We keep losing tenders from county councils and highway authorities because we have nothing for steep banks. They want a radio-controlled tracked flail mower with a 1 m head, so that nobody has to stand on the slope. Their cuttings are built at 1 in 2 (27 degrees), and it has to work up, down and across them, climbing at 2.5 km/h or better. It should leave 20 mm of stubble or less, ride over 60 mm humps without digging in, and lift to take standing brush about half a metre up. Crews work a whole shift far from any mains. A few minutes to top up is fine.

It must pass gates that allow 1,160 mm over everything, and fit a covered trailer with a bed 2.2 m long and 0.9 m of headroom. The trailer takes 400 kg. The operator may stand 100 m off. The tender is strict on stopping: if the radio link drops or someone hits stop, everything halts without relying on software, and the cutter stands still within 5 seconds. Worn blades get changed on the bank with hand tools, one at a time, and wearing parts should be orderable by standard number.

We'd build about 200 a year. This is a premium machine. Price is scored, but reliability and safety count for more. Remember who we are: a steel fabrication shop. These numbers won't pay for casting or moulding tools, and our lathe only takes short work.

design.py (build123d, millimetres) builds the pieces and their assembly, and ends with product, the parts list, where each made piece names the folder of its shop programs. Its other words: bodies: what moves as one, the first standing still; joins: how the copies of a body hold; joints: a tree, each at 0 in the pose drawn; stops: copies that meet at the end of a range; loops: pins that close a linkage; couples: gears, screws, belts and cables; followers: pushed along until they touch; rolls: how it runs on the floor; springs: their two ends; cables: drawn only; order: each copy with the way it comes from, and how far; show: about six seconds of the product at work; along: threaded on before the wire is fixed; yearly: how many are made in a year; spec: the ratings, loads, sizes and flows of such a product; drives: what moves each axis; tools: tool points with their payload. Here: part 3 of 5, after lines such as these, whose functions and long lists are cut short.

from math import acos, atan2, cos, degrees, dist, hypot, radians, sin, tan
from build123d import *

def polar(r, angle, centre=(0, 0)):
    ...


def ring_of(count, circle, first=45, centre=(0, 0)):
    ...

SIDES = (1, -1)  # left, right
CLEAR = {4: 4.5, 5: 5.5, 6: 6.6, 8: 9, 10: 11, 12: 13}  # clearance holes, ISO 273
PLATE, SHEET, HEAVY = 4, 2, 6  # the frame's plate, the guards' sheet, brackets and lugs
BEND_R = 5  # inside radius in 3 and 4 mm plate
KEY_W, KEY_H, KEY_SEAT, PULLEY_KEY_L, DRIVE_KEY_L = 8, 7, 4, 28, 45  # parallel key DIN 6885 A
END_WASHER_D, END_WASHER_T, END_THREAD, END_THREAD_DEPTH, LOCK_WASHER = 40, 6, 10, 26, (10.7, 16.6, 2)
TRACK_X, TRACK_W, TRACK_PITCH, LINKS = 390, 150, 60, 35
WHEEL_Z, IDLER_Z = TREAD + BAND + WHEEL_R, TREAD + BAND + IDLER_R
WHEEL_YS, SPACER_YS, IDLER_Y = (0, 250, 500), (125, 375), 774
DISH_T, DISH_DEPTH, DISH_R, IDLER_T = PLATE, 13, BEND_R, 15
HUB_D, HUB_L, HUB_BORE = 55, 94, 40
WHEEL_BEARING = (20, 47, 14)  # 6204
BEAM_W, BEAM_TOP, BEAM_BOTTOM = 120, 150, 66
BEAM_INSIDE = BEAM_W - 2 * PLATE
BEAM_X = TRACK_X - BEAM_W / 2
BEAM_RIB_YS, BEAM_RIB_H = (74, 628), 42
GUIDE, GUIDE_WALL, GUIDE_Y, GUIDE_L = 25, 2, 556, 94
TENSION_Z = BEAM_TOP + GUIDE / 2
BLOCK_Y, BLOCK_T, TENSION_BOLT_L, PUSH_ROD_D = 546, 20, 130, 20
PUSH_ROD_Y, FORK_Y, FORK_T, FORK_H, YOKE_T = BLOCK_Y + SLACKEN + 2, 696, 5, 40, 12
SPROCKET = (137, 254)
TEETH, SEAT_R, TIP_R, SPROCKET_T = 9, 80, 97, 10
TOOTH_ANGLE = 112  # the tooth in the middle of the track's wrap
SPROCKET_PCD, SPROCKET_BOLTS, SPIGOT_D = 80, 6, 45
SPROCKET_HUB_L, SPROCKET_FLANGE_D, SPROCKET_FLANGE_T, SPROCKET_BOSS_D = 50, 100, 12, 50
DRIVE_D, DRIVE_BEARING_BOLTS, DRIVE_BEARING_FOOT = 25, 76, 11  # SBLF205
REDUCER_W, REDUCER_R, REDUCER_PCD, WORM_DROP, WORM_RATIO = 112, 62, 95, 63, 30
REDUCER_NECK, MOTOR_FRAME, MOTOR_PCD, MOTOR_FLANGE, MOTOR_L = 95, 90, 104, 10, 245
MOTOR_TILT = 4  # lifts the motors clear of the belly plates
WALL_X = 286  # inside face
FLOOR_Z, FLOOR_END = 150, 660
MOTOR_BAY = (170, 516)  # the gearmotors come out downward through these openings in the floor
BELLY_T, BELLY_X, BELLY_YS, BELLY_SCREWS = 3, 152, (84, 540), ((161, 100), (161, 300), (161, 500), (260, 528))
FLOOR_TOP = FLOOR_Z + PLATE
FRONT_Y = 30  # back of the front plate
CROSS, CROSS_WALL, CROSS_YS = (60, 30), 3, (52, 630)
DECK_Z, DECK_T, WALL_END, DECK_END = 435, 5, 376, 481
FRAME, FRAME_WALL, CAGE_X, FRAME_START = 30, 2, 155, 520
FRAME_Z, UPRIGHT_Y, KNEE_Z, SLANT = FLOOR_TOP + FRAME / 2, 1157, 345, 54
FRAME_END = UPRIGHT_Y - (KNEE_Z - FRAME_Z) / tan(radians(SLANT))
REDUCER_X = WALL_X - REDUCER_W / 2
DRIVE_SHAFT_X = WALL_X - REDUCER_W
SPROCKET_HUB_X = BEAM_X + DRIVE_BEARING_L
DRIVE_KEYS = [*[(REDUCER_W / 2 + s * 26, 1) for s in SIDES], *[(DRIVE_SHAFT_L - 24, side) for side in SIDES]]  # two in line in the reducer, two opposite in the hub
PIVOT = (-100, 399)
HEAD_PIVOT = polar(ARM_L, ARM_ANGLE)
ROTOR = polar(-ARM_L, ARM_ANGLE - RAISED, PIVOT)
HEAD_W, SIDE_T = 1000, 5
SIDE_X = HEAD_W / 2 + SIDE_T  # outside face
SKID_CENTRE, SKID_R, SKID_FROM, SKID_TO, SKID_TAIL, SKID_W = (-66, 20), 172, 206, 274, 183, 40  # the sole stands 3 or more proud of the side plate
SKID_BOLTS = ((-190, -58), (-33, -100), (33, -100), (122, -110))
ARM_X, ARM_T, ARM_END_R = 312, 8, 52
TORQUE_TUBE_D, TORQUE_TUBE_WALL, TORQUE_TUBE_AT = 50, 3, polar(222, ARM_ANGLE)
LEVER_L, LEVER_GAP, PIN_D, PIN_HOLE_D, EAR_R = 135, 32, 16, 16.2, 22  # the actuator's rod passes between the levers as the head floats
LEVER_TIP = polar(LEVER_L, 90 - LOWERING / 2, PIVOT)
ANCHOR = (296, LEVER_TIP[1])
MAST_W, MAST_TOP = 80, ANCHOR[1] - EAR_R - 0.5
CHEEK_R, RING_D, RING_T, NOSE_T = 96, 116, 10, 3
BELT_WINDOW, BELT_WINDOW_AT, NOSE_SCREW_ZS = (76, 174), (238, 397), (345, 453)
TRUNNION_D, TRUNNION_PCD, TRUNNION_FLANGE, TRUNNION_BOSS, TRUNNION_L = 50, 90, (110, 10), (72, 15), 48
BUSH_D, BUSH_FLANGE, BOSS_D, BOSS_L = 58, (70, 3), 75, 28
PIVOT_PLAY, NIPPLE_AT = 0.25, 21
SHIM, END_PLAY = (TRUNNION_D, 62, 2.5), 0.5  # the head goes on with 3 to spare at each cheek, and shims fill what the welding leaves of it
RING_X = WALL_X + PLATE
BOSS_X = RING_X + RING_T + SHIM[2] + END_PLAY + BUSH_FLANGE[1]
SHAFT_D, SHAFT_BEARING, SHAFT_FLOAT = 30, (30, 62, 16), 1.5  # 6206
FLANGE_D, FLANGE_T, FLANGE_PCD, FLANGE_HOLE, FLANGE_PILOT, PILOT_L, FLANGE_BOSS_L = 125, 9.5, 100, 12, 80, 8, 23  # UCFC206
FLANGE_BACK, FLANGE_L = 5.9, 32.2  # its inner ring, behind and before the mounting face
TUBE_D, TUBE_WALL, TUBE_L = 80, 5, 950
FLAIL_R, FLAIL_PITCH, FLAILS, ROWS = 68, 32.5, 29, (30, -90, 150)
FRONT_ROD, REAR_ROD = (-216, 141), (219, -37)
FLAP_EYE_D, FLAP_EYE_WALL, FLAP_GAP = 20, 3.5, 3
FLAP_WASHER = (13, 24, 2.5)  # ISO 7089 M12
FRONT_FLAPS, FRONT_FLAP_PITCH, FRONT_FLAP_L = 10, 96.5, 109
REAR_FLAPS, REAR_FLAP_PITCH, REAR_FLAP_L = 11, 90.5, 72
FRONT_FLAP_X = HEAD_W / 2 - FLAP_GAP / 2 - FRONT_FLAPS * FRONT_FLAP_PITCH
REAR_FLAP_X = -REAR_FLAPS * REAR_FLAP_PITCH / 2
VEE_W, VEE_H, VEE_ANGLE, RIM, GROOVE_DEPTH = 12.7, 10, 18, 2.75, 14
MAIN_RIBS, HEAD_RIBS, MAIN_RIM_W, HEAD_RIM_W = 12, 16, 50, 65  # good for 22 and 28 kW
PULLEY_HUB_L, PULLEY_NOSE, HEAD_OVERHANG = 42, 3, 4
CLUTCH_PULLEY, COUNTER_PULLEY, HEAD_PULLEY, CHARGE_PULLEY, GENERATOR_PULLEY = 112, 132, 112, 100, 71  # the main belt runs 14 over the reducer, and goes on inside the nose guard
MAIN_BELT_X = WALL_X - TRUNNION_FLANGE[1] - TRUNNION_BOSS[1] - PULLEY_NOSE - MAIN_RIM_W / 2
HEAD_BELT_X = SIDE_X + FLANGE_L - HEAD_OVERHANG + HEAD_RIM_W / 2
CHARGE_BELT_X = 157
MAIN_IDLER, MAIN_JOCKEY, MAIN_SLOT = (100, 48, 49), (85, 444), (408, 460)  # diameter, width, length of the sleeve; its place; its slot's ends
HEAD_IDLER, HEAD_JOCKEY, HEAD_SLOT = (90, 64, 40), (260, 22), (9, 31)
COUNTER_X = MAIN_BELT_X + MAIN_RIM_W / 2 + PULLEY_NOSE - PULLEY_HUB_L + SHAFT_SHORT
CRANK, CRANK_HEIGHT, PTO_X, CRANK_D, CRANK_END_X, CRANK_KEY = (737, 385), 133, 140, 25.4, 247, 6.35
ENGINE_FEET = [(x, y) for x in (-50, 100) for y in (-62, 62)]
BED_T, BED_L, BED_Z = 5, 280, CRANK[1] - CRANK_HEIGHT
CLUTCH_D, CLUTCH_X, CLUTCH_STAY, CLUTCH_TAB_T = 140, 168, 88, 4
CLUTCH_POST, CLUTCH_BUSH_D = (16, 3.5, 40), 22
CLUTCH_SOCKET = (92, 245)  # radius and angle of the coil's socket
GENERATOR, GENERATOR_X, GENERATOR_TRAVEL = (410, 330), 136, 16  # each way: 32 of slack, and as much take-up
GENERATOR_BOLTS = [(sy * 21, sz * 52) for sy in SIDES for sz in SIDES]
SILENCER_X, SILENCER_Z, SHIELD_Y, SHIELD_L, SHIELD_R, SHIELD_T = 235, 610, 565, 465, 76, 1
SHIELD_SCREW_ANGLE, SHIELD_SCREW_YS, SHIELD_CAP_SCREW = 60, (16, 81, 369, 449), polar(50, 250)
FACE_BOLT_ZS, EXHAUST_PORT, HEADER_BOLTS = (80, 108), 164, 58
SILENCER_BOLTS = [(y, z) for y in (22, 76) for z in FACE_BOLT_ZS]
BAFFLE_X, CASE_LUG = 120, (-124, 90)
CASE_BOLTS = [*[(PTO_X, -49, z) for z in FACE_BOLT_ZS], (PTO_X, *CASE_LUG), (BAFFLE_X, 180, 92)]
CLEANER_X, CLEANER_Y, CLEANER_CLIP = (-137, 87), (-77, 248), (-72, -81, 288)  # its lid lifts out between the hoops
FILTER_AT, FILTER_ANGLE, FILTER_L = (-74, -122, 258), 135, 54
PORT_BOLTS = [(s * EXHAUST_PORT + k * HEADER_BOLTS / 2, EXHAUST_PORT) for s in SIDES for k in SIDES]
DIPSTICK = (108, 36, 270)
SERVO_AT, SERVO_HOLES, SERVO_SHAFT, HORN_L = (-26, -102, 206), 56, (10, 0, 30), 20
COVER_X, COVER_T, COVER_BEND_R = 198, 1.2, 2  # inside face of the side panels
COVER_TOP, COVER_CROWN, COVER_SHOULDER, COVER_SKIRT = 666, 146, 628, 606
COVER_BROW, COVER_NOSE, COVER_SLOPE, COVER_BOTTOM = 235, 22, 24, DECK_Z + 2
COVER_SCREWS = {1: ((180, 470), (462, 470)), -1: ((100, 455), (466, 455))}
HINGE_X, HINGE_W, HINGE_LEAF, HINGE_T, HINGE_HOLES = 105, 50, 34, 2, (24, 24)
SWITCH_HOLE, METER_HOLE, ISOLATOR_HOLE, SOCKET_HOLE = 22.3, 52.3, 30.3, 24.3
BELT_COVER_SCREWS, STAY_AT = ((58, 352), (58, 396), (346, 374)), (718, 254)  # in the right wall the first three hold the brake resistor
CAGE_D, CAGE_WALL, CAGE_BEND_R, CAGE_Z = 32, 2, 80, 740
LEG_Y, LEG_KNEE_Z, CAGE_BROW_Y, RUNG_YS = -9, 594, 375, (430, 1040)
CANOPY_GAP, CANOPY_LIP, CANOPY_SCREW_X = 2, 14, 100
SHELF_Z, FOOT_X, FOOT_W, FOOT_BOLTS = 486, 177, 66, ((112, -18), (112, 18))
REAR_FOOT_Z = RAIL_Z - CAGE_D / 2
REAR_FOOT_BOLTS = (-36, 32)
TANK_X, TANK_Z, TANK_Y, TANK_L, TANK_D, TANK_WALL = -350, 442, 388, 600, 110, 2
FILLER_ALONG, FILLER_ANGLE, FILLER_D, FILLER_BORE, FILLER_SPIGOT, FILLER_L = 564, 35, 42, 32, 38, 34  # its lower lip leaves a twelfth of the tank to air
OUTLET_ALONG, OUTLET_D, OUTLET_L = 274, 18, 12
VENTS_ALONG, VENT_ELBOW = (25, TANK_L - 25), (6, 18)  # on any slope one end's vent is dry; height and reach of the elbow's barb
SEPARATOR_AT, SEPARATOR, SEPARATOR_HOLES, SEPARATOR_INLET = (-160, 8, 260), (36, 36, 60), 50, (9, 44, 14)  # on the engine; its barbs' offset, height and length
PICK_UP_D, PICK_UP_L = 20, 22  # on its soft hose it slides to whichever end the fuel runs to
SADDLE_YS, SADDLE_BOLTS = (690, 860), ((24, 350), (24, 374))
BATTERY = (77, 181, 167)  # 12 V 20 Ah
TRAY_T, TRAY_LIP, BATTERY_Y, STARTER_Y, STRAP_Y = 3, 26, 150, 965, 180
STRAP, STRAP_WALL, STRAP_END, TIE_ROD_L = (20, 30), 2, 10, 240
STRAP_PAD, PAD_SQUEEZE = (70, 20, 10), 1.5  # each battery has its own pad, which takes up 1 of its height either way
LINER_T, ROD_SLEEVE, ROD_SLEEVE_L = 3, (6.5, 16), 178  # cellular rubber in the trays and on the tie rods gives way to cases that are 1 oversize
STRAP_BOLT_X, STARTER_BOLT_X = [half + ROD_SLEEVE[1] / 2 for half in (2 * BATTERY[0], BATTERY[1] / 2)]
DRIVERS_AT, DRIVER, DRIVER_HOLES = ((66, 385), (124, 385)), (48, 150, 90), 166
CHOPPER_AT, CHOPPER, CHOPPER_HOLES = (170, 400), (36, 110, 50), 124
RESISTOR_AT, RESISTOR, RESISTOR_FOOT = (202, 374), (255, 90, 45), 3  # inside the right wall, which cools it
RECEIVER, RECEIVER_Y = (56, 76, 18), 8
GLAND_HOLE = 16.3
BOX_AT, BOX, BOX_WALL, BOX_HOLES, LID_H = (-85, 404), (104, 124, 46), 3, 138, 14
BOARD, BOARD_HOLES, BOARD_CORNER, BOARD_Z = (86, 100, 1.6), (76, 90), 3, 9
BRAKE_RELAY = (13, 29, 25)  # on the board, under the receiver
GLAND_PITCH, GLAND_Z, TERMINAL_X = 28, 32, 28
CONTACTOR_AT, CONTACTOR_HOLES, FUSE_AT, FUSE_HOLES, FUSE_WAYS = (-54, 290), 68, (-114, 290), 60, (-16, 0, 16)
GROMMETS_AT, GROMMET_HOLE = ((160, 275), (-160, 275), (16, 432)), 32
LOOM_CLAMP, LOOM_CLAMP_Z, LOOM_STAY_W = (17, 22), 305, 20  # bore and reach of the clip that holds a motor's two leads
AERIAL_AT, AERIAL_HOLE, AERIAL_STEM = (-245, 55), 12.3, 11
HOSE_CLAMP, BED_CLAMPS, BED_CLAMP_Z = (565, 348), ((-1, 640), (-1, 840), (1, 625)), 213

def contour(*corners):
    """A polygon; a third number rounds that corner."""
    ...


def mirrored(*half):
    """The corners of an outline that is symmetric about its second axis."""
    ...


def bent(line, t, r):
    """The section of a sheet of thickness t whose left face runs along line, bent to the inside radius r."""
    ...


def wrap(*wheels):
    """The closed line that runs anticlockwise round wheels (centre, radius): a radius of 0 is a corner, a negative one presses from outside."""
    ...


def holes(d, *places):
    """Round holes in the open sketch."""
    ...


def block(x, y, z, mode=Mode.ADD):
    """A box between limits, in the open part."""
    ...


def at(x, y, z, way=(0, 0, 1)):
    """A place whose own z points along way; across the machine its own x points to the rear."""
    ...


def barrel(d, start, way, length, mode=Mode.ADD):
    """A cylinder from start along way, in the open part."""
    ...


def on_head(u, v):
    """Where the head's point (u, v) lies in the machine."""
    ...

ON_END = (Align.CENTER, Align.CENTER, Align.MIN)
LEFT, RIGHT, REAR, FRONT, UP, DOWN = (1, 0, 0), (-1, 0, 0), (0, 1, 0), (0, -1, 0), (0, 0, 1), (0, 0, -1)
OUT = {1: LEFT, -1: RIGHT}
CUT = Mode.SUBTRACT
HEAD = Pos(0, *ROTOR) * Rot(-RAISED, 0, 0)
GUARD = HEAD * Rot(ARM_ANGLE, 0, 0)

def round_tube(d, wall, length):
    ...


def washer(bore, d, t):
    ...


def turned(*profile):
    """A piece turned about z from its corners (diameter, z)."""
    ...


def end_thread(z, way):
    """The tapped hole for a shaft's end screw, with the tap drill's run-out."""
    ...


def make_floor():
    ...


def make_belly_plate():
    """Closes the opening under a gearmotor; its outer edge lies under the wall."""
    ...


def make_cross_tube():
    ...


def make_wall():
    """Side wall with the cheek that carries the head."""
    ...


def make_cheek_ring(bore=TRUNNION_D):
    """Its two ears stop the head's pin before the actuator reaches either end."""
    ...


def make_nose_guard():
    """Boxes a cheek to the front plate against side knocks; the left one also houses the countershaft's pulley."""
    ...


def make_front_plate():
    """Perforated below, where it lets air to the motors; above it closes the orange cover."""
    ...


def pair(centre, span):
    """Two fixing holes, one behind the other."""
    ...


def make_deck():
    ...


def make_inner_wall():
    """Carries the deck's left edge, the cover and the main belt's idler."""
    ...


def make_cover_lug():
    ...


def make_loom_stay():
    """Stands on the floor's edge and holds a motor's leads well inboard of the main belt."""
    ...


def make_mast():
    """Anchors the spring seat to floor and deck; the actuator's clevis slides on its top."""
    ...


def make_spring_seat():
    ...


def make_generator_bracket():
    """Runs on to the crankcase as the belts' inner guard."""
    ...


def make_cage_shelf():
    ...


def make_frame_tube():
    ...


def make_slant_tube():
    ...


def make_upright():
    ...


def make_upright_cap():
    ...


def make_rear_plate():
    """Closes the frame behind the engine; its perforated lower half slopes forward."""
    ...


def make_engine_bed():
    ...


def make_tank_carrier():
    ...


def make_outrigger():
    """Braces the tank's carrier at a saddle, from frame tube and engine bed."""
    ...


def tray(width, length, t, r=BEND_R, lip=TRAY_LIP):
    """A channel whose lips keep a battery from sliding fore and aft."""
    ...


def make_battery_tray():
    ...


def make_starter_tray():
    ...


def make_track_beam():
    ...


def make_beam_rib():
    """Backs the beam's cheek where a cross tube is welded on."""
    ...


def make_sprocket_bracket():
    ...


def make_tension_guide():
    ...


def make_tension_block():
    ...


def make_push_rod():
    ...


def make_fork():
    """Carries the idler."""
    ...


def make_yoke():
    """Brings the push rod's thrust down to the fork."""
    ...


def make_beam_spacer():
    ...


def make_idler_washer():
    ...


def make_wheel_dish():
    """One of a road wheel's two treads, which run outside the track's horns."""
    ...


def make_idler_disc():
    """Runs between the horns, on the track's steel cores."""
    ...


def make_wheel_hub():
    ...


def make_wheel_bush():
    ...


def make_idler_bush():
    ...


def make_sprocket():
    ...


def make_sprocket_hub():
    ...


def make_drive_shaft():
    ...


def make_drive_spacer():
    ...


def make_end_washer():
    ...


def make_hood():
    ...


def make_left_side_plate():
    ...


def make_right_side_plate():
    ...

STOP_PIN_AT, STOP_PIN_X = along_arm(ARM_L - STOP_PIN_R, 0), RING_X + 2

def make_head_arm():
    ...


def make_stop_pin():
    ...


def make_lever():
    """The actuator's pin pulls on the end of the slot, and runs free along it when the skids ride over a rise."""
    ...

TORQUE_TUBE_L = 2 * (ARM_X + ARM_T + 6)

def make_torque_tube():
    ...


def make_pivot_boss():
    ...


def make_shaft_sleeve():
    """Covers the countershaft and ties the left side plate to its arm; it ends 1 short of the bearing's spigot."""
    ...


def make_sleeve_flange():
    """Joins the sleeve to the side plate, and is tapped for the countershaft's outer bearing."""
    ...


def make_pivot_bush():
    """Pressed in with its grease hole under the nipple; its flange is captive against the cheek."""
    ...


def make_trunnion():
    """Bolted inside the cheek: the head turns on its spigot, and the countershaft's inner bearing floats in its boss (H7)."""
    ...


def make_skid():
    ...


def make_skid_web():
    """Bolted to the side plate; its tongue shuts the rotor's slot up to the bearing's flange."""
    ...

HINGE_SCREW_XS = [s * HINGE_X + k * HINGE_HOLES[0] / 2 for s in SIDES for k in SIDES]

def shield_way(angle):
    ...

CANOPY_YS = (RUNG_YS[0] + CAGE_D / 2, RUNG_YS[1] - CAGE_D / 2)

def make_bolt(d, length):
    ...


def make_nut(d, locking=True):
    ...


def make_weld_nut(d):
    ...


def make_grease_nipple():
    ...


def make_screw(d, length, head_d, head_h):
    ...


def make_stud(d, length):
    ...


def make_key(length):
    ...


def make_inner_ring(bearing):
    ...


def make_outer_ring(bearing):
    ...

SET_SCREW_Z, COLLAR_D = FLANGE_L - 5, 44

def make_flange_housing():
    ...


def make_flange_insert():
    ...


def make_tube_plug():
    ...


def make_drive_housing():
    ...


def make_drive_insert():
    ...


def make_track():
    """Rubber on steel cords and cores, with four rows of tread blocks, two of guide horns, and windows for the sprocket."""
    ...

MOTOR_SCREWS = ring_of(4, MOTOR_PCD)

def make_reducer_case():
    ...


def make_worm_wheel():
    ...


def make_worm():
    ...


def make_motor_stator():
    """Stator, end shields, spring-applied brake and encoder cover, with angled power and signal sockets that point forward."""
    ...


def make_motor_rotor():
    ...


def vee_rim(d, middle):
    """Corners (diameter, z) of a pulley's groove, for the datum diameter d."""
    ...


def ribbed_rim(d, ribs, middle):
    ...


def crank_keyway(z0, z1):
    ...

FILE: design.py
def port_flange():
    with BuildSketch() as sketch:
        make_face(wrap(((HEADER_BOLTS / 2, 0), 9), ((0, 0), 22), ((-HEADER_BOLTS / 2, 0), 9), ((0, 0), 22)))
    return sketch.sketch


FACE_THREADS = [*[(PTO_X, *p) for p in (*SILENCER_BOLTS, *PORT_BOLTS, (0, -CLUTCH_STAY))], *CASE_BOLTS]
SEPARATOR_THREADS = [(*p, SEPARATOR_AT[2]) for p in pair(SEPARATOR_AT, SEPARATOR_HOLES)]


def make_engine():
    """Crankcase, two finned cylinders at 90 degrees, fan shroud, carburettor, air cleaner, starter and oil filter, about the crankshaft."""
    with BuildPart() as part:
        with BuildSketch(Plane.YZ.offset(-90)):
            add(contour(*mirrored((105, -CRANK_HEIGHT, 8), (118, -40, 40), (118, 50, 30), (84, 125, 12))))
        extrude(amount=PTO_X + 90)
        for s, x in ((1, 45), (-1, 60)):
            bank = Pos(x, 0, 0) * Rot(-s * 45, 0, 0)
            with Locations(bank):
                Cylinder(48, 240, align=ON_END)
            with BuildSketch(*[Plane(bank).offset(z) for z in range(128, 212, 12)]):
                RectangleRounded(132, 124, 26)
            extrude(amount=4)
            with BuildSketch(Plane(bank).offset(212)):
                RectangleRounded(140, 116, 20)
            extrude(amount=40)
            with BuildSketch(Plane(bank).offset(252)):
                RectangleRounded(116, 88, 22)
            extrude(amount=36, taper=12)
            with BuildSketch(Plane.YZ.offset(PTO_X)):
                with Locations((s * EXHAUST_PORT, EXHAUST_PORT)):
                    add(port_flange())
            extrude(amount=-40)
        with BuildSketch(Plane.YZ.offset(BAFFLE_X)):  # cooling-air baffle under the rear cylinder
            add(contour((100, 44), (236, 52, 30), (260, 130, 20), (226, 162), (100, 60)))
        extrude(amount=-140)
        barrel(22, (PTO_X, *CASE_LUG), RIGHT, 70)
        with BuildSketch(Plane.YZ.offset(-90)):
            make_face(wrap(((0, 0), 128), ((150, 140), 62), ((140, 190), 62), ((-150, 140), 62)))
        extrude(amount=-100)
        barrel(230, (-190, 0, 0), RIGHT, 22)
        for d in range(210, 60, -36):  # the fan's screen
            with Locations(at(-212, 0, 0, LEFT)):
                add(round_tube(d, 9, 6), mode=CUT)
        block((-110, 30), (-62, 62), (120, 240))
        (right, left), (front, rear) = CLEANER_X, CLEANER_Y
        for z, height, inset, taper in ((236, 34, 0, 0), (270, 46, 3, 4), (316, 10, 9, 40)):  # the air cleaner's base, its lid, and the lid's bevelled crown
            with BuildSketch(Plane.XY.offset(z)):
                add(contour((left, front, 36), (left, rear - 90, 36), (left - 62, rear, 36), (right, rear, 24), (right, front, 24)))
                if inset:
                    offset(amount=-inset)
            extrude(amount=height, taper=taper)
        block((CLEANER_CLIP[0] - 7, CLEANER_CLIP[0] + 7), (CLEANER_CLIP[1], front + 10), (256, 312))  # the air cleaner's catch
        block((CLEANER_CLIP[0] - 14, CLEANER_CLIP[0] + 14), (CLEANER_CLIP[1], front + 10), (308, 314))
        with Locations(FILTER_AT):  # the fuel pump's inlet
            Sphere(8)
        barrel(12, FILTER_AT, REAR, front + 10 - FILTER_AT[1])
        barrel(8, FILTER_AT, shield_way(FILTER_ANGLE), 10, CUT)
        block((SEPARATOR_AT[0] - 22, right + 4), (SEPARATOR_AT[1] - 34, SEPARATOR_AT[1] + 34), (200, SEPARATOR_AT[2]))  # pad for the vapour separator
        barrel(72, (-90, -150, -40), LEFT, 150)  # starter
        barrel(40, (-90, -160, 12), LEFT, 95)  # its solenoid
        barrel(76, (40, 100, -40), REAR, 72)  # oil filter
        barrel(16, (*DIPSTICK[:2], 100), UP, DIPSTICK[2] - 100)
        barrel(8, (*DIPSTICK[:2], DIPSTICK[2]), DOWN, 40, CUT)
        block((SERVO_AT[0] - 36, SERVO_AT[0] + 36), (SERVO_AT[1] - 14, -60), (SERVO_AT[2] - 10, SERVO_AT[2]))
        barrel(40.1, (-150, 0, 0), LEFT, PTO_X + 150, CUT)
        barrel(190, (-60.1, 0, 0), LEFT, 160.2, CUT)
        for x, y in ENGINE_FEET:
            barrel(10, (x, y, -CRANK_HEIGHT), UP, 26, CUT)
        for p in FACE_THREADS:
            barrel(8, p, RIGHT, 20, CUT)
        for p in SEPARATOR_THREADS:
            barrel(5, p, DOWN, 10, CUT)
        for s in SIDES:
            barrel(4, (SERVO_AT[0] + s * SERVO_HOLES / 2, *SERVO_AT[1:]), DOWN, 10, CUT)
    return part.part


def make_cleaner_clip():
    """The two wire bails of the air cleaner's catch, on their cross pin."""
    with BuildPart() as part:
        with BuildSketch(Plane.XZ):
            add(contour(*mirrored((22, -16, 5), (17, 12, 5))))
            offset(amount=-2.5, mode=CUT)
            for s in SIDES:
                with Locations((s * 9, -2)):
                    Rectangle(2.5, 26)
        extrude(amount=2.5)
    return part.part


def make_fuel_filter():
    return turned((0, 0), (8, 0), (8, 10), (30, 10, 3), (34, FILTER_L - 10, 10), (8, FILTER_L - 10), (8, FILTER_L), (0, FILTER_L))


def make_crankshaft():
    with BuildPart() as part:
        add(turned((0, -148), (40, -148), (40, -60), (150, -60), (150, 100), (40, 100), (40, PTO_X + 3), (CRANK_D, PTO_X + 3), (CRANK_D, CRANK_END_X - 0.5), (0, CRANK_END_X - 0.5)))
        block((0, CRANK_D / 2 + 3), (-CRANK_KEY / 2, CRANK_KEY / 2), (PTO_X + 6, CRANK_END_X - 6))
        end_thread(CRANK_END_X - 0.5, -1)
    return part.part


def make_dipstick():
    with BuildPart() as part:
        barrel(8, (0, 0, 0), DOWN, 38)
        barrel(18, (0, 0, 0), UP, 26)
        with BuildSketch(Plane.YZ):
            with Locations((0, 40)):
                RectangleRounded(38, 32, 12)
                RectangleRounded(20, 16, 7, mode=CUT)
        extrude(amount=5, both=True)
    return part.part


def make_throttle_servo():
    with BuildPart() as part:
        with BuildSketch():
            RectangleRounded(SERVO_HOLES + 12, 22, 3)
            holes(CLEAR[4], *ring_of(2, SERVO_HOLES, 0))
        extrude(amount=3)
        block((-20, 20), (-11, 11), (0, SERVO_SHAFT[2]))
        barrel(6.1, SERVO_SHAFT, DOWN, 12.1, CUT)
        barrel(14.1, (*SERVO_SHAFT[:2], SERVO_SHAFT[2] - 7.9), DOWN, 4.2, CUT)
    return part.part


def make_servo_horn():
    with BuildPart() as part:
        with BuildSketch(Plane.XY.offset(2)):
            make_face(wrap(((0, 0), 6), ((0, -HORN_L), 4)))
            holes(3, (0, -HORN_L))
        extrude(amount=3)
        add(turned((0, -12), (14, -12), (14, -8), (6, -8), (6, 2), (0, 2)))
    return part.part


def make_charge_pulley():
    outer, back, front = CHARGE_PULLEY + 2 * RIM, PTO_X + 3, CLUTCH_X - 1
    with BuildPart() as part:
        add(turned((CRANK_D, back), (44, back), (44, CHARGE_BELT_X - 9), (outer, CHARGE_BELT_X - 9), *vee_rim(CHARGE_PULLEY, CHARGE_BELT_X), (outer, CHARGE_BELT_X + 9), (44, CHARGE_BELT_X + 9), (44, front), (CRANK_D, front)))
        crank_keyway(back, front)
    return part.part


def make_clutch_field():
    """The coil and brake plate ride on their own bearing; the tab only keeps them from turning."""
    with BuildPart() as part:
        with BuildSketch(Plane.XY.offset(CLUTCH_X)):
            make_face(wrap(((0, 0), CLUTCH_D / 2 - 2), ((0, -CLUTCH_STAY), 18)))
            holes(CLUTCH_BUSH_D, (0, -CLUTCH_STAY))
        extrude(amount=CLUTCH_TAB_T)
        barrel(CLUTCH_D - 8, (0, 0, CLUTCH_X), UP, 16)
        barrel(12, (0, 0, CLUTCH_X + 7), (*polar(1, CLUTCH_SOCKET[1]), 0), CLUTCH_SOCKET[0])
        barrel(40.1, (0, 0, CLUTCH_X), UP, 16, CUT)
        barrel(50.1, (0, 0, CLUTCH_X + 3), UP, 10, CUT)
    return part.part


def make_clutch_bush():
    """Slides along the post and gives sideways, so that the field's bearing isn't strained."""
    bore, d, t = CLUTCH_POST[0], CLUTCH_BUSH_D, CLUTCH_TAB_T
    return turned((bore, -3), (d - 1, -3), (d + 3, 0), (d, 0), (d, t), (d + 6, t), (d + 6, t + 3), (bore, t + 3))


def make_clutch_post():
    return round_tube(*CLUTCH_POST)


def make_clutch_rotor():
    """Rotor, armature and dished pulley, engaged."""
    back, front = MAIN_BELT_X - MAIN_RIM_W / 2, MAIN_BELT_X + MAIN_RIM_W / 2
    rim, web = CLUTCH_PULLEY - 24, back + 10
    with BuildPart() as part:
        add(turned((CRANK_D, CLUTCH_X - 1), (40, CLUTCH_X - 1), (40, CLUTCH_X + 3.05), (50, CLUTCH_X + 3.05), (50, CLUTCH_X + 12.95), (40, CLUTCH_X + 12.95), (40, CLUTCH_X + 17), (CLUTCH_D, CLUTCH_X + 17), (CLUTCH_D, back - 4),
                   (CLUTCH_PULLEY, back - 4), *ribbed_rim(CLUTCH_PULLEY, MAIN_RIBS, MAIN_BELT_X), (CLUTCH_PULLEY, front), (rim, front), (rim, web), (52, web), (52, CRANK_END_X), (CRANK_D, CRANK_END_X)))
        crank_keyway(CLUTCH_X - 1, CRANK_END_X)
    return part.part


def make_generator():
    with BuildPart() as part:
        add(turned((20.1, 0), (130, 0), (130, -20), (122, -20), (122, -80), (130, -80), (130, -96), (104, -96), (104, -110, 4), (0, -110), (0, -100), (20.1, -100), (20.1, -80.1), (80.6, -80.1), (80.6, -21.9), (20.1, -21.9)))
        for x, y in GENERATOR_BOLTS:
            barrel(8, (x, y, 0), DOWN, 16, CUT)
    return part.part


def make_generator_rotor():
    outer, middle = GENERATOR_PULLEY + 2 * RIM, CHARGE_BELT_X - GENERATOR_X
    return turned((0, -98), (20, -98), (20, -80), (80, -80), (80, -22), (20, -22), (20, middle - 9), (outer, middle - 9), *vee_rim(GENERATOR_PULLEY, middle), (outer, middle + 9), (0, middle + 9))


def make_silencer():
    """The engine maker's can, with its flanged header pipes, bracket, tail pipe and the shield's bosses; drawn about the can's front end."""
    r, inside = SHIELD_R - 9, SHIELD_R - SHIELD_T
    port, y0, z0 = PTO_X - SILENCER_X, CRANK[0] - SHIELD_Y, CRANK[1] - SILENCER_Z
    with BuildPart() as part:
        barrel(2 * r, (0, 8, 0), REAR, SHIELD_L - 16)
        fillet(part.edges().filter_by(GeomType.CIRCLE), 4)
        for y in SHIELD_SCREW_YS:
            barrel(10, (0, y, 0), shield_way(SHIELD_SCREW_ANGLE), inside - 0.2)
        barrel(12, (SHIELD_CAP_SCREW[0], 2, SHIELD_CAP_SCREW[1]), REAR, SHIELD_L - 4)
        for y in (y0 - EXHAUST_PORT, y0 + EXHAUST_PORT):
            with BuildSketch(Plane.YZ.offset(port)):
                with Locations((y, z0 + EXHAUST_PORT)):
                    add(port_flange())
            extrude(amount=PLATE)
            with BuildLine() as header:
                FilletPolyline((port, y, z0 + EXHAUST_PORT), (port + 26, y, z0 + EXHAUST_PORT), (-40, y + (y < y0) * 26, -30), radius=22)
            with BuildSketch(Plane(header.line @ 0, z_dir=LEFT)):
                Circle(14)
            sweep(path=header.wire())
        with BuildSketch(Plane.XZ.offset(-y0 - 8)):
            add(bent([(port, z0 + FACE_BOLT_ZS[0] - 10), (port, -82), (-42, -44)], PLATE, BEND_R))
        extrude(amount=-82)
        with BuildLine() as tail:
            FilletPolyline((-50, SHIELD_L - 70, -14), (-125, SHIELD_L - 70, -14), (-125, SHIELD_L + 10, -14), radius=36)
        with BuildSketch(Plane(tail.line @ 0, z_dir=RIGHT)):
            Circle(16)
        sweep(path=tail.wire())
        barrel(29, (-125, SHIELD_L + 10, -14), FRONT, 40, CUT)
        for y, z in (*SILENCER_BOLTS, *PORT_BOLTS):
            barrel(CLEAR[8], (port, y0 + y, z0 + z), LEFT, PLATE, CUT)
        for y in SHIELD_SCREW_YS:
            barrel(5, Vector(0, y, 0) + Vector(shield_way(SHIELD_SCREW_ANGLE)) * (inside - 12), shield_way(SHIELD_SCREW_ANGLE), 12, CUT)
        for y in (2, SHIELD_L - 14):
            barrel(5, (SHIELD_CAP_SCREW[0], y, SHIELD_CAP_SCREW[1]), REAR, 12, CUT)
    return part.part


def make_fuel_cap():
    return turned((FILLER_D, -12), (54, -12), (54, 8, 4), (0, 8), (0, 0), (FILLER_D, 0))


def make_fuel_tap():
    with BuildPart() as part:
        barrel(10, (0, 0, 0), DOWN, 10)
        with BuildSketch():
            RegularPolygon(8.5, 6, major_radius=False)
        extrude(amount=18)
        barrel(7, (0, 0, 12), REAR, 22)
        barrel(5, (0, 0, -10), UP, 25, CUT)
        barrel(4, (0, 0, 12), REAR, 22, CUT)
    return part.part


def make_vent_elbow():
    height, reach = VENT_ELBOW
    with BuildPart() as part:
        barrel(10, (0, 0, 0), DOWN, 10)
        with BuildSketch():
            RegularPolygon(7, 6, major_radius=False)
        extrude(amount=2 * height)
        barrel(6, (0, 0, height), REAR, reach)
        barrel(5, (0, 0, -10), UP, 10 + height + 3, CUT)
        barrel(4, (0, 0, height), REAR, reach, CUT)
    return part.part


def make_vapour_separator():
    """Both vent hoses end in it, above the fuel on any slope; what splashes up drains back, and it breathes through its roll-over valve into the air cleaner."""
    offset_y, height, reach = SEPARATOR_INLET
    with BuildPart() as part:
        add(footed(SEPARATOR, SEPARATOR_HOLES, PLATE))
        for s in SIDES:
            barrel(6, (0, s * offset_y, height), RIGHT, SEPARATOR[0] / 2 + reach)
    return part.part


def make_fuel_pickup():
    end = PICK_UP_L / 2
    return turned((0, -end), (6, -end), (6, 6 - end), (PICK_UP_D, 6 - end, 2), (PICK_UP_D, end, 4), (0, end))


# ---------------------------------------------------------------- bought: electrics

POSTS = (22, BATTERY[1] / 2 - 14)


def make_battery():
    with BuildPart() as part:
        with BuildSketch():
            RectangleRounded(*BATTERY[:2], 3)
        extrude(amount=BATTERY[2])
        fillet(part.faces().sort_by(Axis.Z)[0].edges(), 2.5)
        for s in SIDES:
            barrel(12, (s * POSTS[0], POSTS[1], BATTERY[2]), UP, 6)
    return part.part


def make_tray_liner(width, length):
    return tray(width, length, LINER_T, BEND_R - LINER_T, TRAY_LIP - LINER_T)


def make_strap_pad():
    with BuildPart() as part:
        Box(*STRAP_PAD, align=ON_END)
    return part.part


def footed(size, span, foot_t):
    """A case on a foot plate with two fixing holes."""
    with BuildPart() as part:
        with BuildSketch():
            RectangleRounded(min(size[0], 30), span + 12, 3)
            holes(CLEAR[5], *pair((0, 0), span))
        extrude(amount=foot_t)
        with BuildSketch():
            RectangleRounded(*size[:2], 4)
        extrude(amount=size[2])
    return part.part


def make_driver():
    w, length, h = DRIVER
    with BuildPart() as part:
        add(footed(DRIVER, DRIVER_HOLES, PLATE))
        for z in range(14, h - 8, 12):  # fins of the heat sink
            block((-w / 2, 10 - w / 2), (-length / 2, length / 2), (z, z + 7), CUT)
        block((-4, 14), (-66, 10), (h, h + 12))  # power terminals
        block((0, 10), (30, 66), (h, h + 8))  # encoder and command sockets
    return part.part


def make_brake_chopper():
    with BuildPart() as part:
        add(footed(CHOPPER, CHOPPER_HOLES, PLATE))
        block((-9, 9), (-50, 20), (CHOPPER[2], CHOPPER[2] + 8))  # terminals
    return part.part


def make_brake_resistor():
    """Wire-wound, in a ribbed aluminium case on a foot plate."""
    length, width, height = RESISTOR
    with BuildPart() as part:
        with BuildSketch():
            RectangleRounded(length + 54, width - 20, 5)
            holes(CLEAR[6], *[(y - RESISTOR_AT[0], z - RESISTOR_AT[1]) for y, z in BELT_COVER_SCREWS])
        extrude(amount=RESISTOR_FOOT)
        Box(length, width, height, align=ON_END)
        for y in range(-36, 37, 12):
            block((-length / 2, length / 2), (y - 3, y + 3), (height - 5, height), CUT)
    return part.part


def make_contactor():
    with BuildPart() as part:
        add(footed((52, 52, 56), CONTACTOR_HOLES, PLATE))
        for s in SIDES:
            barrel(8, (s * 14, 0, 56), UP, 14)
    return part.part


def make_fuse_holder():
    """One stud for the battery, and one behind each fuse."""
    with BuildPart() as part:
        add(footed((52, 46, 22), FUSE_HOLES, PLATE))
        for x, y in ((0, -15), *[(way, 15) for way in FUSE_WAYS]):
            barrel(6, (x, y, 22), UP, 10)
    return part.part


LID_SCREWS = [(sx * (BOX[0] / 2 - 6), sy * (BOX[1] / 2 - 6)) for sx in SIDES for sy in SIDES]
BOARD_SCREWS = [(sx * BOARD_HOLES[0] / 2, sy * BOARD_HOLES[1] / 2) for sx in SIDES for sy in SIDES]
GLANDS = [(s, k * GLAND_PITCH) for s in SIDES for k in (-1, 0, 1)]


def make_brake_relay():
    with BuildPart() as part:
        Box(*BRAKE_RELAY, align=ON_END)
    return part.part


def make_control_box():
    w, length, h = BOX
    with BuildPart() as part:
        add(footed(BOX, BOX_HOLES, PLATE))
        block((BOX_WALL - w / 2, w / 2 - BOX_WALL), (BOX_WALL - length / 2, length / 2 - BOX_WALL), (BOX_WALL, h), CUT)
        for x, y in LID_SCREWS:
            block((x - 4.5, x + 4.5), (y - 4.5, y + 4.5), (0, h))
            barrel(4, (x, y, h), DOWN, 12, CUT)
        for x, y in BOARD_SCREWS:
            barrel(7, (x, y, 0), UP, BOARD_Z)
            barrel(3, (x, y, BOARD_Z), DOWN, 7, CUT)
        for s, y in GLANDS:
            barrel(GLAND_HOLE, (s * w / 2, y, GLAND_Z), OUT[-s], BOX_WALL, CUT)
    return part.part


def make_box_lid():
    with BuildPart() as part:
        with BuildSketch():
            RectangleRounded(*BOX[:2], 4)
            holes(CLEAR[4], *LID_SCREWS)
        extrude(amount=LID_H)
        block((12 - BOX[0] / 2, BOX[0] / 2 - 12), (12 - BOX[1] / 2, BOX[1] / 2 - 12), (0, LID_H - BOX_WALL), CUT)
    return part.part


def make_receiver():
    with BuildPart() as part:
        Box(*RECEIVER, align=(Align.CENTER, Align.CENTER, Align.MAX))
    return part.part


def make_gland():
    with BuildPart() as part:
        with BuildSketch():
            RegularPolygon(9.5, 6, major_radius=False)
        extrude(amount=3.5)
        add(turned((10, -8), (16, -8), (16, 5.5), (21.2, 5.5), (21.2, 20), (15.2, 25), (10, 25)))
        barrel(10, (0, 0, 0), UP, 4, CUT)
    return part.part


def make_grommet():
    d = GROMMET_HOLE
    return turned((d - 8, -DECK_T - 3), (d - 1, -DECK_T - 3), (d + 2, -DECK_T), (d, -DECK_T), (d, 0), (d + 6, 0), (d + 6, 2), (d - 8, 2))


def make_aerial():
    return turned((0, -AERIAL_STEM), (12, -AERIAL_STEM), (12, 0), (22, 0), (22, 8), (11, 14), (9, 80, 3), (0, 80))


def panel_unit(hole, bezel_d, bezel_h, depth, *knob):
    """A unit for a round panel hole: its bezel on z = 0, its threaded body behind, and the corners of what stands in front."""
    d = hole - 0.3
    return turned((0, -depth), (d, -depth), (d, 0), (bezel_d, 0), (bezel_d, bezel_h), *knob)


def make_stop_button():
    return panel_unit(SWITCH_HOLE, 30, 10, 44, (20, 10), (20, 16), (40, 16), (40, 26, 6), (0, 28))


def make_stop_collar():
    return turned((SWITCH_HOLE, 0), (64, 0), (66, 16), (62, 16), (60, 2), (SWITCH_HOLE, 2))


def make_push_button():
    return panel_unit(SWITCH_HOLE, 36, 7, 36, (26, 7), (26, 11, 2), (0, 11))


def make_voltmeter():
    return panel_unit(METER_HOLE, 58, 6, 34, (48, 6), (48, 4), (0, 4))


def make_isolator():
    with BuildPart() as part:
        add(panel_unit(ISOLATOR_HOLE, 62, 12, 40, (0, 12)))
        with BuildSketch(Plane.XY.offset(12)):
            SlotOverall(58, 16, rotation=90)
        extrude(amount=18, taper=6)
    return part.part


def make_charging_socket():
    with BuildPart() as part:
        barrel(SOCKET_HOLE - 0.3, (0, 0, 0), DOWN, 26)
        with BuildSketch():
            RectangleRounded(40, 40, 4)
        extrude(amount=4)
        with BuildSketch(Plane.XY.offset(4)):
            RectangleRounded(34, 32, 6)
        extrude(amount=9, taper=10)
    return part.part


def make_panel_nut(hole):
    return washer(hole - 0.3, hole + 8, 5)


# ---------------------------------------------------------------- places

def placed(piece, places):
    return [place * piece for place in places]


def spots(place, points, z=0, way=UP):
    """Places for fasteners at points of a piece that stands at place."""
    return [place * at(x, y, z, way) for x, y in points]


def across(x, centre, frame=Location()):
    """A left and a right place on one transverse axis, both pointing outward."""
    return [frame * at(s * x, *centre, OUT[s]) for s in SIDES]


def shifted(places, z, way=UP):
    return [place * at(0, 0, z, way) for place in places]


ORIGIN = Location()
ROAD_AXLES = [(s, y, WHEEL_Z) for s in SIDES for y in WHEEL_YS]
IDLER_AXLES = [(s, IDLER_Y, IDLER_Z) for s in SIDES]
SPACER_AXLES = [(s, y, WHEEL_Z) for s in SIDES for y in SPACER_YS]
AXLES = ROAD_AXLES + IDLER_AXLES


def on_axles(axles, reach, ways=SIDES):
    """Places so far to either side of each wheel's middle; the way 1 is away from the chassis."""
    return [at(s * (TRACK_X + way * reach), y, z, OUT[s * way]) for s, y, z in axles for way in ways]


def on_drive(x):
    """On the sprockets' axis, turned with them."""
    return [place * Rot(0, 0, s * TOOTH_ANGLE) for s, place in zip(SIDES, across(x, SPROCKET))]


def keyed(shaft, d, z, side=1):
    return shaft * Rot(0, 0, 90 - 90 * side) * Pos(d / 2 - KEY_SEAT, 0, z)


def on_station(x, row):
    """On a flail's pivot, x along the rotor."""
    return Pos(x, *polar(FLAIL_R, row, ROTOR))


def bolt_side(x):
    """The flail bolts go in from the rotor's middle; the two that stand closest in one row go in from outside, so that each comes out alone."""
    return (1 if x > 0 else -1) * (1 if abs(x) <= FLAIL_PITCH else -1)


REDUCERS = [Pos(s * REDUCER_X, *SPROCKET) * Rot(MOTOR_TILT, 0, 0) for s in SIDES]
MOTORS, MOTOR_WAY = [reducer * at(0, REDUCER_NECK, -WORM_DROP, REAR) for reducer in REDUCERS], (0, *polar(1, MOTOR_TILT))
FLANGES = [*across(SIDE_X, (0, 0), HEAD), HEAD * at(SIDE_X, *HEAD_PIVOT, LEFT)]
STUBS = across(TUBE_L / 2, (0, 0), HEAD)
COUNTER = HEAD * at(COUNTER_X, *HEAD_PIVOT, LEFT)
COUNTER_PULLEY_AT = HEAD * at(MAIN_BELT_X + MAIN_RIM_W / 2 + PULLEY_NOSE, *HEAD_PIVOT, RIGHT)
HEAD_PULLEYS = shifted(FLANGES[::2], FLANGE_L)
JOCKEYS = [at(MAIN_BELT_X, *MAIN_JOCKEY, LEFT), GUARD * at(HEAD_BELT_X, *HEAD_JOCKEY, LEFT)]
ENGINE, ON_CRANK, ON_GENERATOR = Pos(0, *CRANK), at(0, *CRANK, LEFT), at(GENERATOR_X, *GENERATOR, LEFT)
ON_POST = ON_CRANK * Pos(0, -CLUTCH_STAY, PTO_X)
HORN_AT = ENGINE * Pos(*SERVO_AT) * Pos(*SERVO_SHAFT)
SHAFT_ENDS = [*shifted(on_drive(DRIVE_SHAFT_X), 0, DOWN), *on_drive(SPROCKET_HUB_X + SPROCKET_HUB_L), *shifted([*HEAD_PULLEYS, COUNTER_PULLEY_AT], PULLEY_HUB_L), ON_CRANK * Pos(0, 0, CRANK_END_X)]
FRONT_EYES = [(FRONT_FLAP_X + k * FRONT_FLAP_PITCH + FLAP_GAP / 2, *on_head(*FRONT_ROD)) for k in range(FRONT_FLAPS + 1)]
REAR_EYES = [(REAR_FLAP_X + k * REAR_FLAP_PITCH + FLAP_GAP / 2, *on_head(*REAR_ROD)) for k in range(REAR_FLAPS + 1)]
FLAP_WASHERS = [(-HEAD_W / 2, *on_head(*FRONT_ROD)), *[(x - (FLAP_GAP + FLAP_WASHER[2]) / 2, y, z) for x, y, z in FRONT_EYES[1:] + REAR_EYES]]
PINS = [at(-LEVER_GAP / 2 - HEAVY, *centre, LEFT) for centre in (ANCHOR, LEVER_TIP)]
BUFFER_AT = at(0, ANCHOR[0] + MAST_W / 2, ANCHOR[1], REAR)
SILENCER = Pos(SILENCER_X, SHIELD_Y, SILENCER_Z)
TANK = Plane((TANK_X, TANK_Y, TANK_Z), x_dir=REAR, z_dir=shield_way(FILLER_ANGLE)).location

FILLER, OUTLET = TANK * Pos(FILLER_ALONG, 0, TANK_D / 2), at(TANK_X, TANK_Y + OUTLET_ALONG, TANK_Z - TANK_D / 2 + TANK_WALL, DOWN)
VENTS = [Pos(TANK_X, TANK_Y + along, TANK_Z + TANK_D / 2 - TANK_WALL) * Rot(0, 0, turn) for along, turn in zip(VENTS_ALONG, (0, 180))]
ON_SEPARATOR = ENGINE * Pos(*SEPARATOR_AT)
PICK_UP = (TANK_X, TANK_Y + FILLER_ALONG, TANK_Z - TANK_D / 2 + TANK_WALL + PICK_UP_D / 2)
BATTERY_XS, STARTER_TRAY_Z = [(k - 1.5) * BATTERY[0] for k in range(4)], FRAME_Z + FRAME / 2
BATTERY_Z, STARTER_Z = FLOOR_TOP + TRAY_T + LINER_T, STARTER_TRAY_Z + PLATE + LINER_T
BATTERIES = [*[Pos(x, BATTERY_Y, BATTERY_Z) for x in BATTERY_XS], Pos(0, STARTER_Y, STARTER_Z) * Rot(0, 0, 90)]
STRAP_RISE = BATTERY[2] + STRAP_PAD[2] - PAD_SQUEEZE
STRAPS = ((STRAP_BOLT_X, STRAP_Y, BATTERY_Z + STRAP_RISE), (STARTER_BOLT_X, STARTER_Y, STARTER_Z + STRAP_RISE))
STRAP_SEATS = [at(-x - STRAP_END, y, z + STRAP[1] / 2, LEFT) for x, y, z in STRAPS]
STRAP_PADS = [at(x, *strap_at[1:], DOWN) for strap_at, xs in zip(STRAPS, (BATTERY_XS, BATTERY_XS[1:3])) for x in xs]
TIE_RODS = [Pos(s * x, y, z + STRAP[1]) for x, y, z in STRAPS for s in SIDES]
TIE_ROD_FEET = [Pos(s * x, y, z) for (x, y, _), z in zip(STRAPS, (FLOOR_TOP, STARTER_TRAY_Z + PLATE)) for s in SIDES]
CONTROL = Pos(*BOX_AT, DECK_Z)
PANEL_X = COVER_X + COVER_T
SLANT_WAY = (0, *polar(1, SLANT))
FRONT_FEET = [Pos(0, LEG_Y, SHELF_Z) * Rot(0, 0, turn) for turn in (0, 180)]
REAR_FEET = [Pos(s * CAGE_X, UPRIGHT_Y, REAR_FOOT_Z - HEAVY) for s in SIDES]
CAGE_BOLTS = [*[p for foot in FRONT_FEET for p in spots(foot, FOOT_BOLTS, PLATE)], *[foot * Pos(0, y, HEAVY) for foot in REAR_FEET for y in REAR_FOOT_BOLTS]]
CANOPY_LUGS = [Plane((s * CANOPY_SCREW_X, y, CAGE_Z - SHEET / 2), DOWN, way).location for y, way in zip(CANOPY_YS, (REAR, FRONT)) for s in SIDES]
DRIVE_BEARING_SEATS = [p for face in across(BEAM_X, SPROCKET) for p in spots(face, ring_of(2, DRIVE_BEARING_BOLTS, 0))]
BELT_COVER_SEATS = [at(WALL_X + PLATE, *p, LEFT) for p in (*BELT_COVER_SCREWS, STAY_AT)]
HOSE_SEATS = [at(-WALL_X - PLATE, *HOSE_CLAMP, RIGHT) * Rot(0, 0, 180)]
BED_SEATS = [at(s * (CAGE_X + BED_T / 2), y, BED_CLAMP_Z, OUT[s]) * Rot(0, 0, 180 * (s < 0)) for s, y in BED_CLAMPS]
LOOM_X, LOOM_Y = MOTOR_BAY[0] - HEAVY, GROMMETS_AT[0][1] - LOOM_CLAMP[1]
LOOM_SEATS = [at(s * LOOM_X, LOOM_Y, LOOM_CLAMP_Z, OUT[-s]) * Rot(0, 0, -90) for s in SIDES]
SLOT_SEATS = [at(COVER_X - HEAVY, *MAIN_JOCKEY, RIGHT), GUARD * at(HEAD_W / 2, *HEAD_JOCKEY, RIGHT)]
BELLY_SEATS = [Pos(s * x, y, FLOOR_Z) for s in SIDES for x, y in BELLY_SCREWS]
ROOF = Pos(0, COVER_BROW, COVER_TOP)
SLOPE, SLOPE_UP = ROOF * Rot(COVER_SLOPE, 0, 0), (0, *polar(1, 90 + COVER_SLOPE))
HINGE_LINE = Pos(0, DECK_END + COVER_T, COVER_TOP + COVER_T)
HINGE_SEATS = [HINGE_LINE * at(x, *place, way) for place, way in (((-HINGE_HOLES[1], 0), UP), ((0, -HINGE_HOLES[1]), REAR)) for x in HINGE_SCREW_XS]


def on_panel(centre, out=0):
    return at(-PANEL_X - out, *centre, RIGHT)


def behind_panel(centre, side=-1):
    return at(side * COVER_X, *centre, OUT[-side])


if __name__ == "__main__":
    assembly = Compound(children=[
        Pos(0, 0, FLOOR_Z) * make_floor(),  # Floor-1
        *placed(make_weld_nut(6), shifted(BELLY_SEATS, PLATE)),  # Belly nut
        *placed(make_belly_plate(), [Pos(0, 0, FLOOR_Z - BELLY_T / 2) * Rot(0, turn, 0) for turn in (0, 180)]),  # Belly plate
        *placed(make_screw(6, 12, 10.5, 3.3), shifted(BELLY_SEATS, -BELLY_T, DOWN)),  # Belly screw
        *placed(make_cross_tube(), [at(-BEAM_X, y, FLOOR_Z - CROSS[1] / 2, LEFT) for y in CROSS_YS]),  # Cross tube
        *placed(make_wall(), [Pos(WALL_X, 0, 0), Pos(-WALL_X - PLATE, 0, 0)]),  # Wall
        *placed(make_cheek_ring(), [Pos(x, *PIVOT) for x in (RING_X, -RING_X - RING_T)]),  # Cheek ring
        *placed(make_nose_guard(), [Pos(x, *PIVOT) for x in (COVER_X, -WALL_X)]),  # Nose guard
        Pos(0, FRONT_Y, 0) * make_front_plate(),  # Front plate-1
        Pos(0, 0, DECK_Z - DECK_T) * make_deck(),  # Deck-1
        Pos(COVER_X - HEAVY, 0, 0) * make_inner_wall(),  # Inner wall-1
        *placed(make_cover_lug(), [*[Pos(-COVER_X, y, DECK_Z) for y, _ in COVER_SCREWS[-1]], *[Pos(COVER_X, FRONT_Y - PLATE, z) * Rot(90, 0, 0) for z in NOSE_SCREW_ZS], *CANOPY_LUGS]),  # Cover lug
        *placed(make_mast(), [Pos(x, ANCHOR[0], 0) for x in (LEVER_GAP / 2, -LEVER_GAP / 2 - HEAVY)]),  # Mast
        Pos(BUFFER_AT.position) * make_spring_seat(),  # Spring seat-1
        Pos(GENERATOR_X, 0, 0) * make_generator_bracket(),  # Generator bracket-1
        *placed(make_loom_stay(), [Pos(s * (LOOM_X + HEAVY / 2), LOOM_Y, 0) for s in SIDES]),  # Loom stay
        *placed(make_cage_shelf(), [Pos(0, LEG_Y, SHELF_Z - HEAVY / 2) * Rot(0, turn, 0) for turn in (0, 180)]),  # Cage shelf
        *placed(make_frame_tube(), [Plane((s * CAGE_X, FRAME_START, FRAME_Z), UP, REAR).location for s in SIDES]),  # Frame tube
        *placed(make_slant_tube(), [Plane((s * CAGE_X, FRAME_END, FRAME_Z), (0, *polar(1, SLANT + 90)), SLANT_WAY).location for s in SIDES]),  # Slant tube
        *placed(make_upright(), [Plane((s * CAGE_X, UPRIGHT_Y, KNEE_Z), FRONT, UP).location for s in SIDES]),  # Upright
        *placed(make_upright_cap(), shifted(REAR_FEET, -HEAVY)),  # Upright cap
        ORIGIN * make_rear_plate(),  # Rear plate-1
        Pos(0, CRANK[0], 0) * make_engine_bed(),  # Engine bed-1
        ORIGIN * make_tank_carrier(),  # Tank carrier-1
        *placed(make_outrigger(), [Pos(0, y, 0) for y in SADDLE_YS]),  # Outrigger
        Pos(0, BATTERY_Y, FLOOR_TOP) * make_battery_tray(),  # Battery tray-1
        Pos(0, STARTER_Y, STARTER_TRAY_Z) * make_starter_tray(),  # Starter tray-1
        *placed(make_track_beam(), [Pos(s * TRACK_X, 0, 0) for s in SIDES]),  # Track beam
        *placed(make_beam_rib(), [Pos(s * TRACK_X, y, BEAM_TOP - PLATE) for s in SIDES for y in BEAM_RIB_YS]),  # Beam rib
        *placed(make_sprocket_bracket(), [Pos(s * (BEAM_X - HEAVY / 2), 0, 0) for s in SIDES]),  # Sprocket bracket
        *placed(make_tension_guide(), [at(s * TRACK_X, GUIDE_Y, TENSION_Z, REAR) for s in SIDES]),  # Tension guide
        *placed(make_tension_block(), [at(s * TRACK_X, BLOCK_Y, TENSION_Z, FRONT) for s in SIDES]),  # Tension block

        *placed(make_fork(), [Pos(s * TRACK_X, IDLER_Y, IDLER_Z) for s in SIDES]),  # Fork
        *placed(make_yoke(), [Pos(s * TRACK_X, FORK_Y, IDLER_Z) for s in SIDES]),  # Yoke
        *placed(make_push_rod(), [at(s * TRACK_X, PUSH_ROD_Y, TENSION_Z, REAR) for s in SIDES]),  # Push rod
        *placed(make_screw(12, TENSION_BOLT_L, 18, 12), [at(s * TRACK_X, PUSH_ROD_Y - TENSION_BOLT_L, TENSION_Z, FRONT) for s in SIDES]),  # Tension bolt
        *placed(make_nut(12, False), [at(s * TRACK_X, BLOCK_Y - BLOCK_T, TENSION_Z, FRONT) for s in SIDES]),  # Tension nut
        *placed(make_wheel_hub(), on_axles(AXLES, -HUB_L / 2, [1])),  # Wheel hub
        *placed(make_wheel_dish(), on_axles(ROAD_AXLES, HUB_L / 2 - DISH_DEPTH)),  # Wheel dish
        *placed(make_idler_disc(), on_axles(IDLER_AXLES, -IDLER_T / 2, [1])),  # Idler disc
        *placed(make_outer_ring(WHEEL_BEARING), on_axles(AXLES, HUB_L / 2 - WHEEL_BEARING[2])),  # Wheel bearing outer
        *placed(make_inner_ring(WHEEL_BEARING), on_axles(AXLES, HUB_L / 2 - WHEEL_BEARING[2])),  # Wheel bearing inner
        *placed(make_wheel_bush(), on_axles(ROAD_AXLES, 0)),  # Wheel bush
        *placed(make_idler_bush(), on_axles(IDLER_AXLES, 0)),  # Idler bush
        *placed(make_beam_spacer(), on_axles(SPACER_AXLES, -BEAM_INSIDE / 2, [1])),  # Beam spacer
        *placed(make_bolt(12, 140), on_axles(ROAD_AXLES + SPACER_AXLES, BEAM_W / 2, [1])),  # Axle bolt
        *placed(make_nut(12), on_axles(ROAD_AXLES + SPACER_AXLES, BEAM_W / 2, [-1])),  # Axle nut
        *placed(make_idler_washer(), on_axles(IDLER_AXLES, BEAM_W / 2)),  # Idler washer
        *placed(make_bolt(12, 150), on_axles(IDLER_AXLES, BEAM_W / 2 + PLATE, [1])),  # Idler bolt
        *placed(make_nut(12), on_axles(IDLER_AXLES, BEAM_W / 2 + PLATE, [-1])),  # Idler nut
        *placed(make_track(), [at(s * TRACK_X, 0, 0, LEFT) for s in SIDES]),  # Track

        *placed(make_reducer_case(), REDUCERS),  # Reducer case
        *placed(make_worm_wheel(), on_drive(REDUCER_X)),  # Worm wheel
        *placed(make_worm(), shifted(MOTORS, -REDUCER_NECK)),  # Worm
        *placed(make_motor_stator(), MOTORS),  # Motor stator
        *placed(make_motor_rotor(), MOTORS),  # Motor rotor
        *placed(make_screw(6, 20, 10, 6), [p for motor in MOTORS for p in spots(motor, MOTOR_SCREWS, MOTOR_FLANGE)]),  # Motor screw
        *placed(make_screw(8, 16, 13, 8), [reducer * at(s * (REDUCER_W / 2 + PLATE), *p, OUT[s]) for s, reducer in zip(SIDES, REDUCERS) for p in ring_of(4, REDUCER_PCD)]),  # Reducer screw
        *placed(make_drive_shaft(), on_drive(DRIVE_SHAFT_X)),  # Drive shaft
        *placed(make_key(DRIVE_KEY_L), [keyed(shaft, DRIVE_D, *key) for shaft in on_drive(DRIVE_SHAFT_X) for key in DRIVE_KEYS]),  # Drive key
        *placed(make_drive_spacer(), on_drive(WALL_X)),  # Drive spacer
        *placed(make_drive_housing(), across(BEAM_X, SPROCKET)),  # Drive bearing housing
        *placed(make_drive_insert(), on_drive(BEAM_X)),  # Drive bearing insert
        *placed(make_bolt(8, 30), shifted(DRIVE_BEARING_SEATS, DRIVE_BEARING_FOOT)),  # Drive bearing bolt
        *placed(make_nut(8), shifted(DRIVE_BEARING_SEATS, -HEAVY, DOWN)),  # Drive bearing nut
        *placed(make_sprocket_hub(), on_drive(SPROCKET_HUB_X)),  # Sprocket hub
        *placed(make_sprocket(), on_drive(TRACK_X - SPROCKET_T / 2)),  # Sprocket
        *placed(make_bolt(8, 20), [p for face in on_drive(TRACK_X + SPROCKET_T / 2) for p in spots(face, ring_of(SPROCKET_BOLTS, SPROCKET_PCD, 0))]),  # Sprocket bolt
        *placed(make_end_washer(), SHAFT_ENDS),  # End washer
        *placed(washer(*LOCK_WASHER), shifted(SHAFT_ENDS, END_WASHER_T)),  # Lock washer
        *placed(make_bolt(END_THREAD, 25), shifted(SHAFT_ENDS, END_WASHER_T + LOCK_WASHER[2])),  # End bolt

        HEAD * make_hood(),  # Hood-1
        HEAD * Pos(HEAD_W / 2, 0, 0) * make_left_side_plate(),  # Left side plate-1
        HEAD * Pos(-SIDE_X, 0, 0) * make_right_side_plate(),  # Right side plate-1
        *placed(make_head_arm(), [HEAD * Pos(s * (ARM_X + ARM_T / 2), 0, 0) for s in SIDES]),  # Head arm
        *placed(make_stop_pin(), across(STOP_PIN_X, STOP_PIN_AT, HEAD)),  # Stop pin
        *placed(make_lever(), [HEAD * Pos(x, 0, 0) for x in (LEVER_GAP / 2, -LEVER_GAP / 2 - HEAVY)]),  # Lever
        HEAD * at(-TORQUE_TUBE_L / 2, *TORQUE_TUBE_AT, LEFT) * make_torque_tube(),  # Torque tube-1
        *placed(make_tube_plug(), across(TORQUE_TUBE_L / 2, TORQUE_TUBE_AT, HEAD)),  # Tube plug
        *placed(make_pivot_boss(), across(BOSS_X, PIVOT)),  # Pivot boss
        at(BOSS_X + BOSS_L, *PIVOT, LEFT) * make_shaft_sleeve(),  # Shaft sleeve-1
        FLANGES[2] * Pos(0, 0, -SIDE_T - RING_T) * make_sleeve_flange(),  # Sleeve flange-1
        *placed(make_pivot_bush(), across(BOSS_X, PIVOT)),  # Pivot bush
        *placed(washer(*SHIM), across(RING_X + RING_T, PIVOT)),  # Pivot shim
        *placed(make_grease_nipple(), [at(s * (BOSS_X + NIPPLE_AT), PIVOT[0] + BOSS_D / 2, PIVOT[1], REAR) for s in SIDES]),  # Grease nipple
        *placed(make_trunnion(), across(WALL_X, PIVOT)),  # Trunnion
        *placed(make_screw(8, 25, 13, 8), [p for face in across(WALL_X, PIVOT) for p in spots(face, ring_of(4, TRUNNION_PCD), -TRUNNION_FLANGE[1], DOWN)]),  # Trunnion screw
        *placed(make_skid(), [HEAD * Pos(s * (SIDE_X + SKID_W / 2), 0, 0) for s in SIDES]),  # Skid
        *placed(make_skid_web(), [HEAD * Pos(s * (SIDE_X + SIDE_T / 2), 0, 0) for s in SIDES]),  # Skid web
        *placed(make_bolt(10, 25), [HEAD * at(s * HEAD_W / 2, *p, OUT[-s]) for s in SIDES for p in SKID_BOLTS]),  # Skid bolt
        *placed(make_nut(10), [HEAD * at(s * (SIDE_X + SIDE_T), *p, OUT[s]) for s in SIDES for p in SKID_BOLTS]),  # Skid nut
        *placed(make_flange_housing(), FLANGES),  # Flange housing
        *placed(make_flange_insert(), FLANGES),  # Flange insert
        *placed(make_stud(6, 6), [p * at(-SHAFT_D / 2 - 6, 0, SET_SCREW_Z, RIGHT) for p in FLANGES]),  # Set screw
        *placed(make_bolt(10, 30), [p for face in FLANGES[:2] for p in spots(face, ring_of(4, FLANGE_PCD), FLANGE_T)]),  # Flange bolt
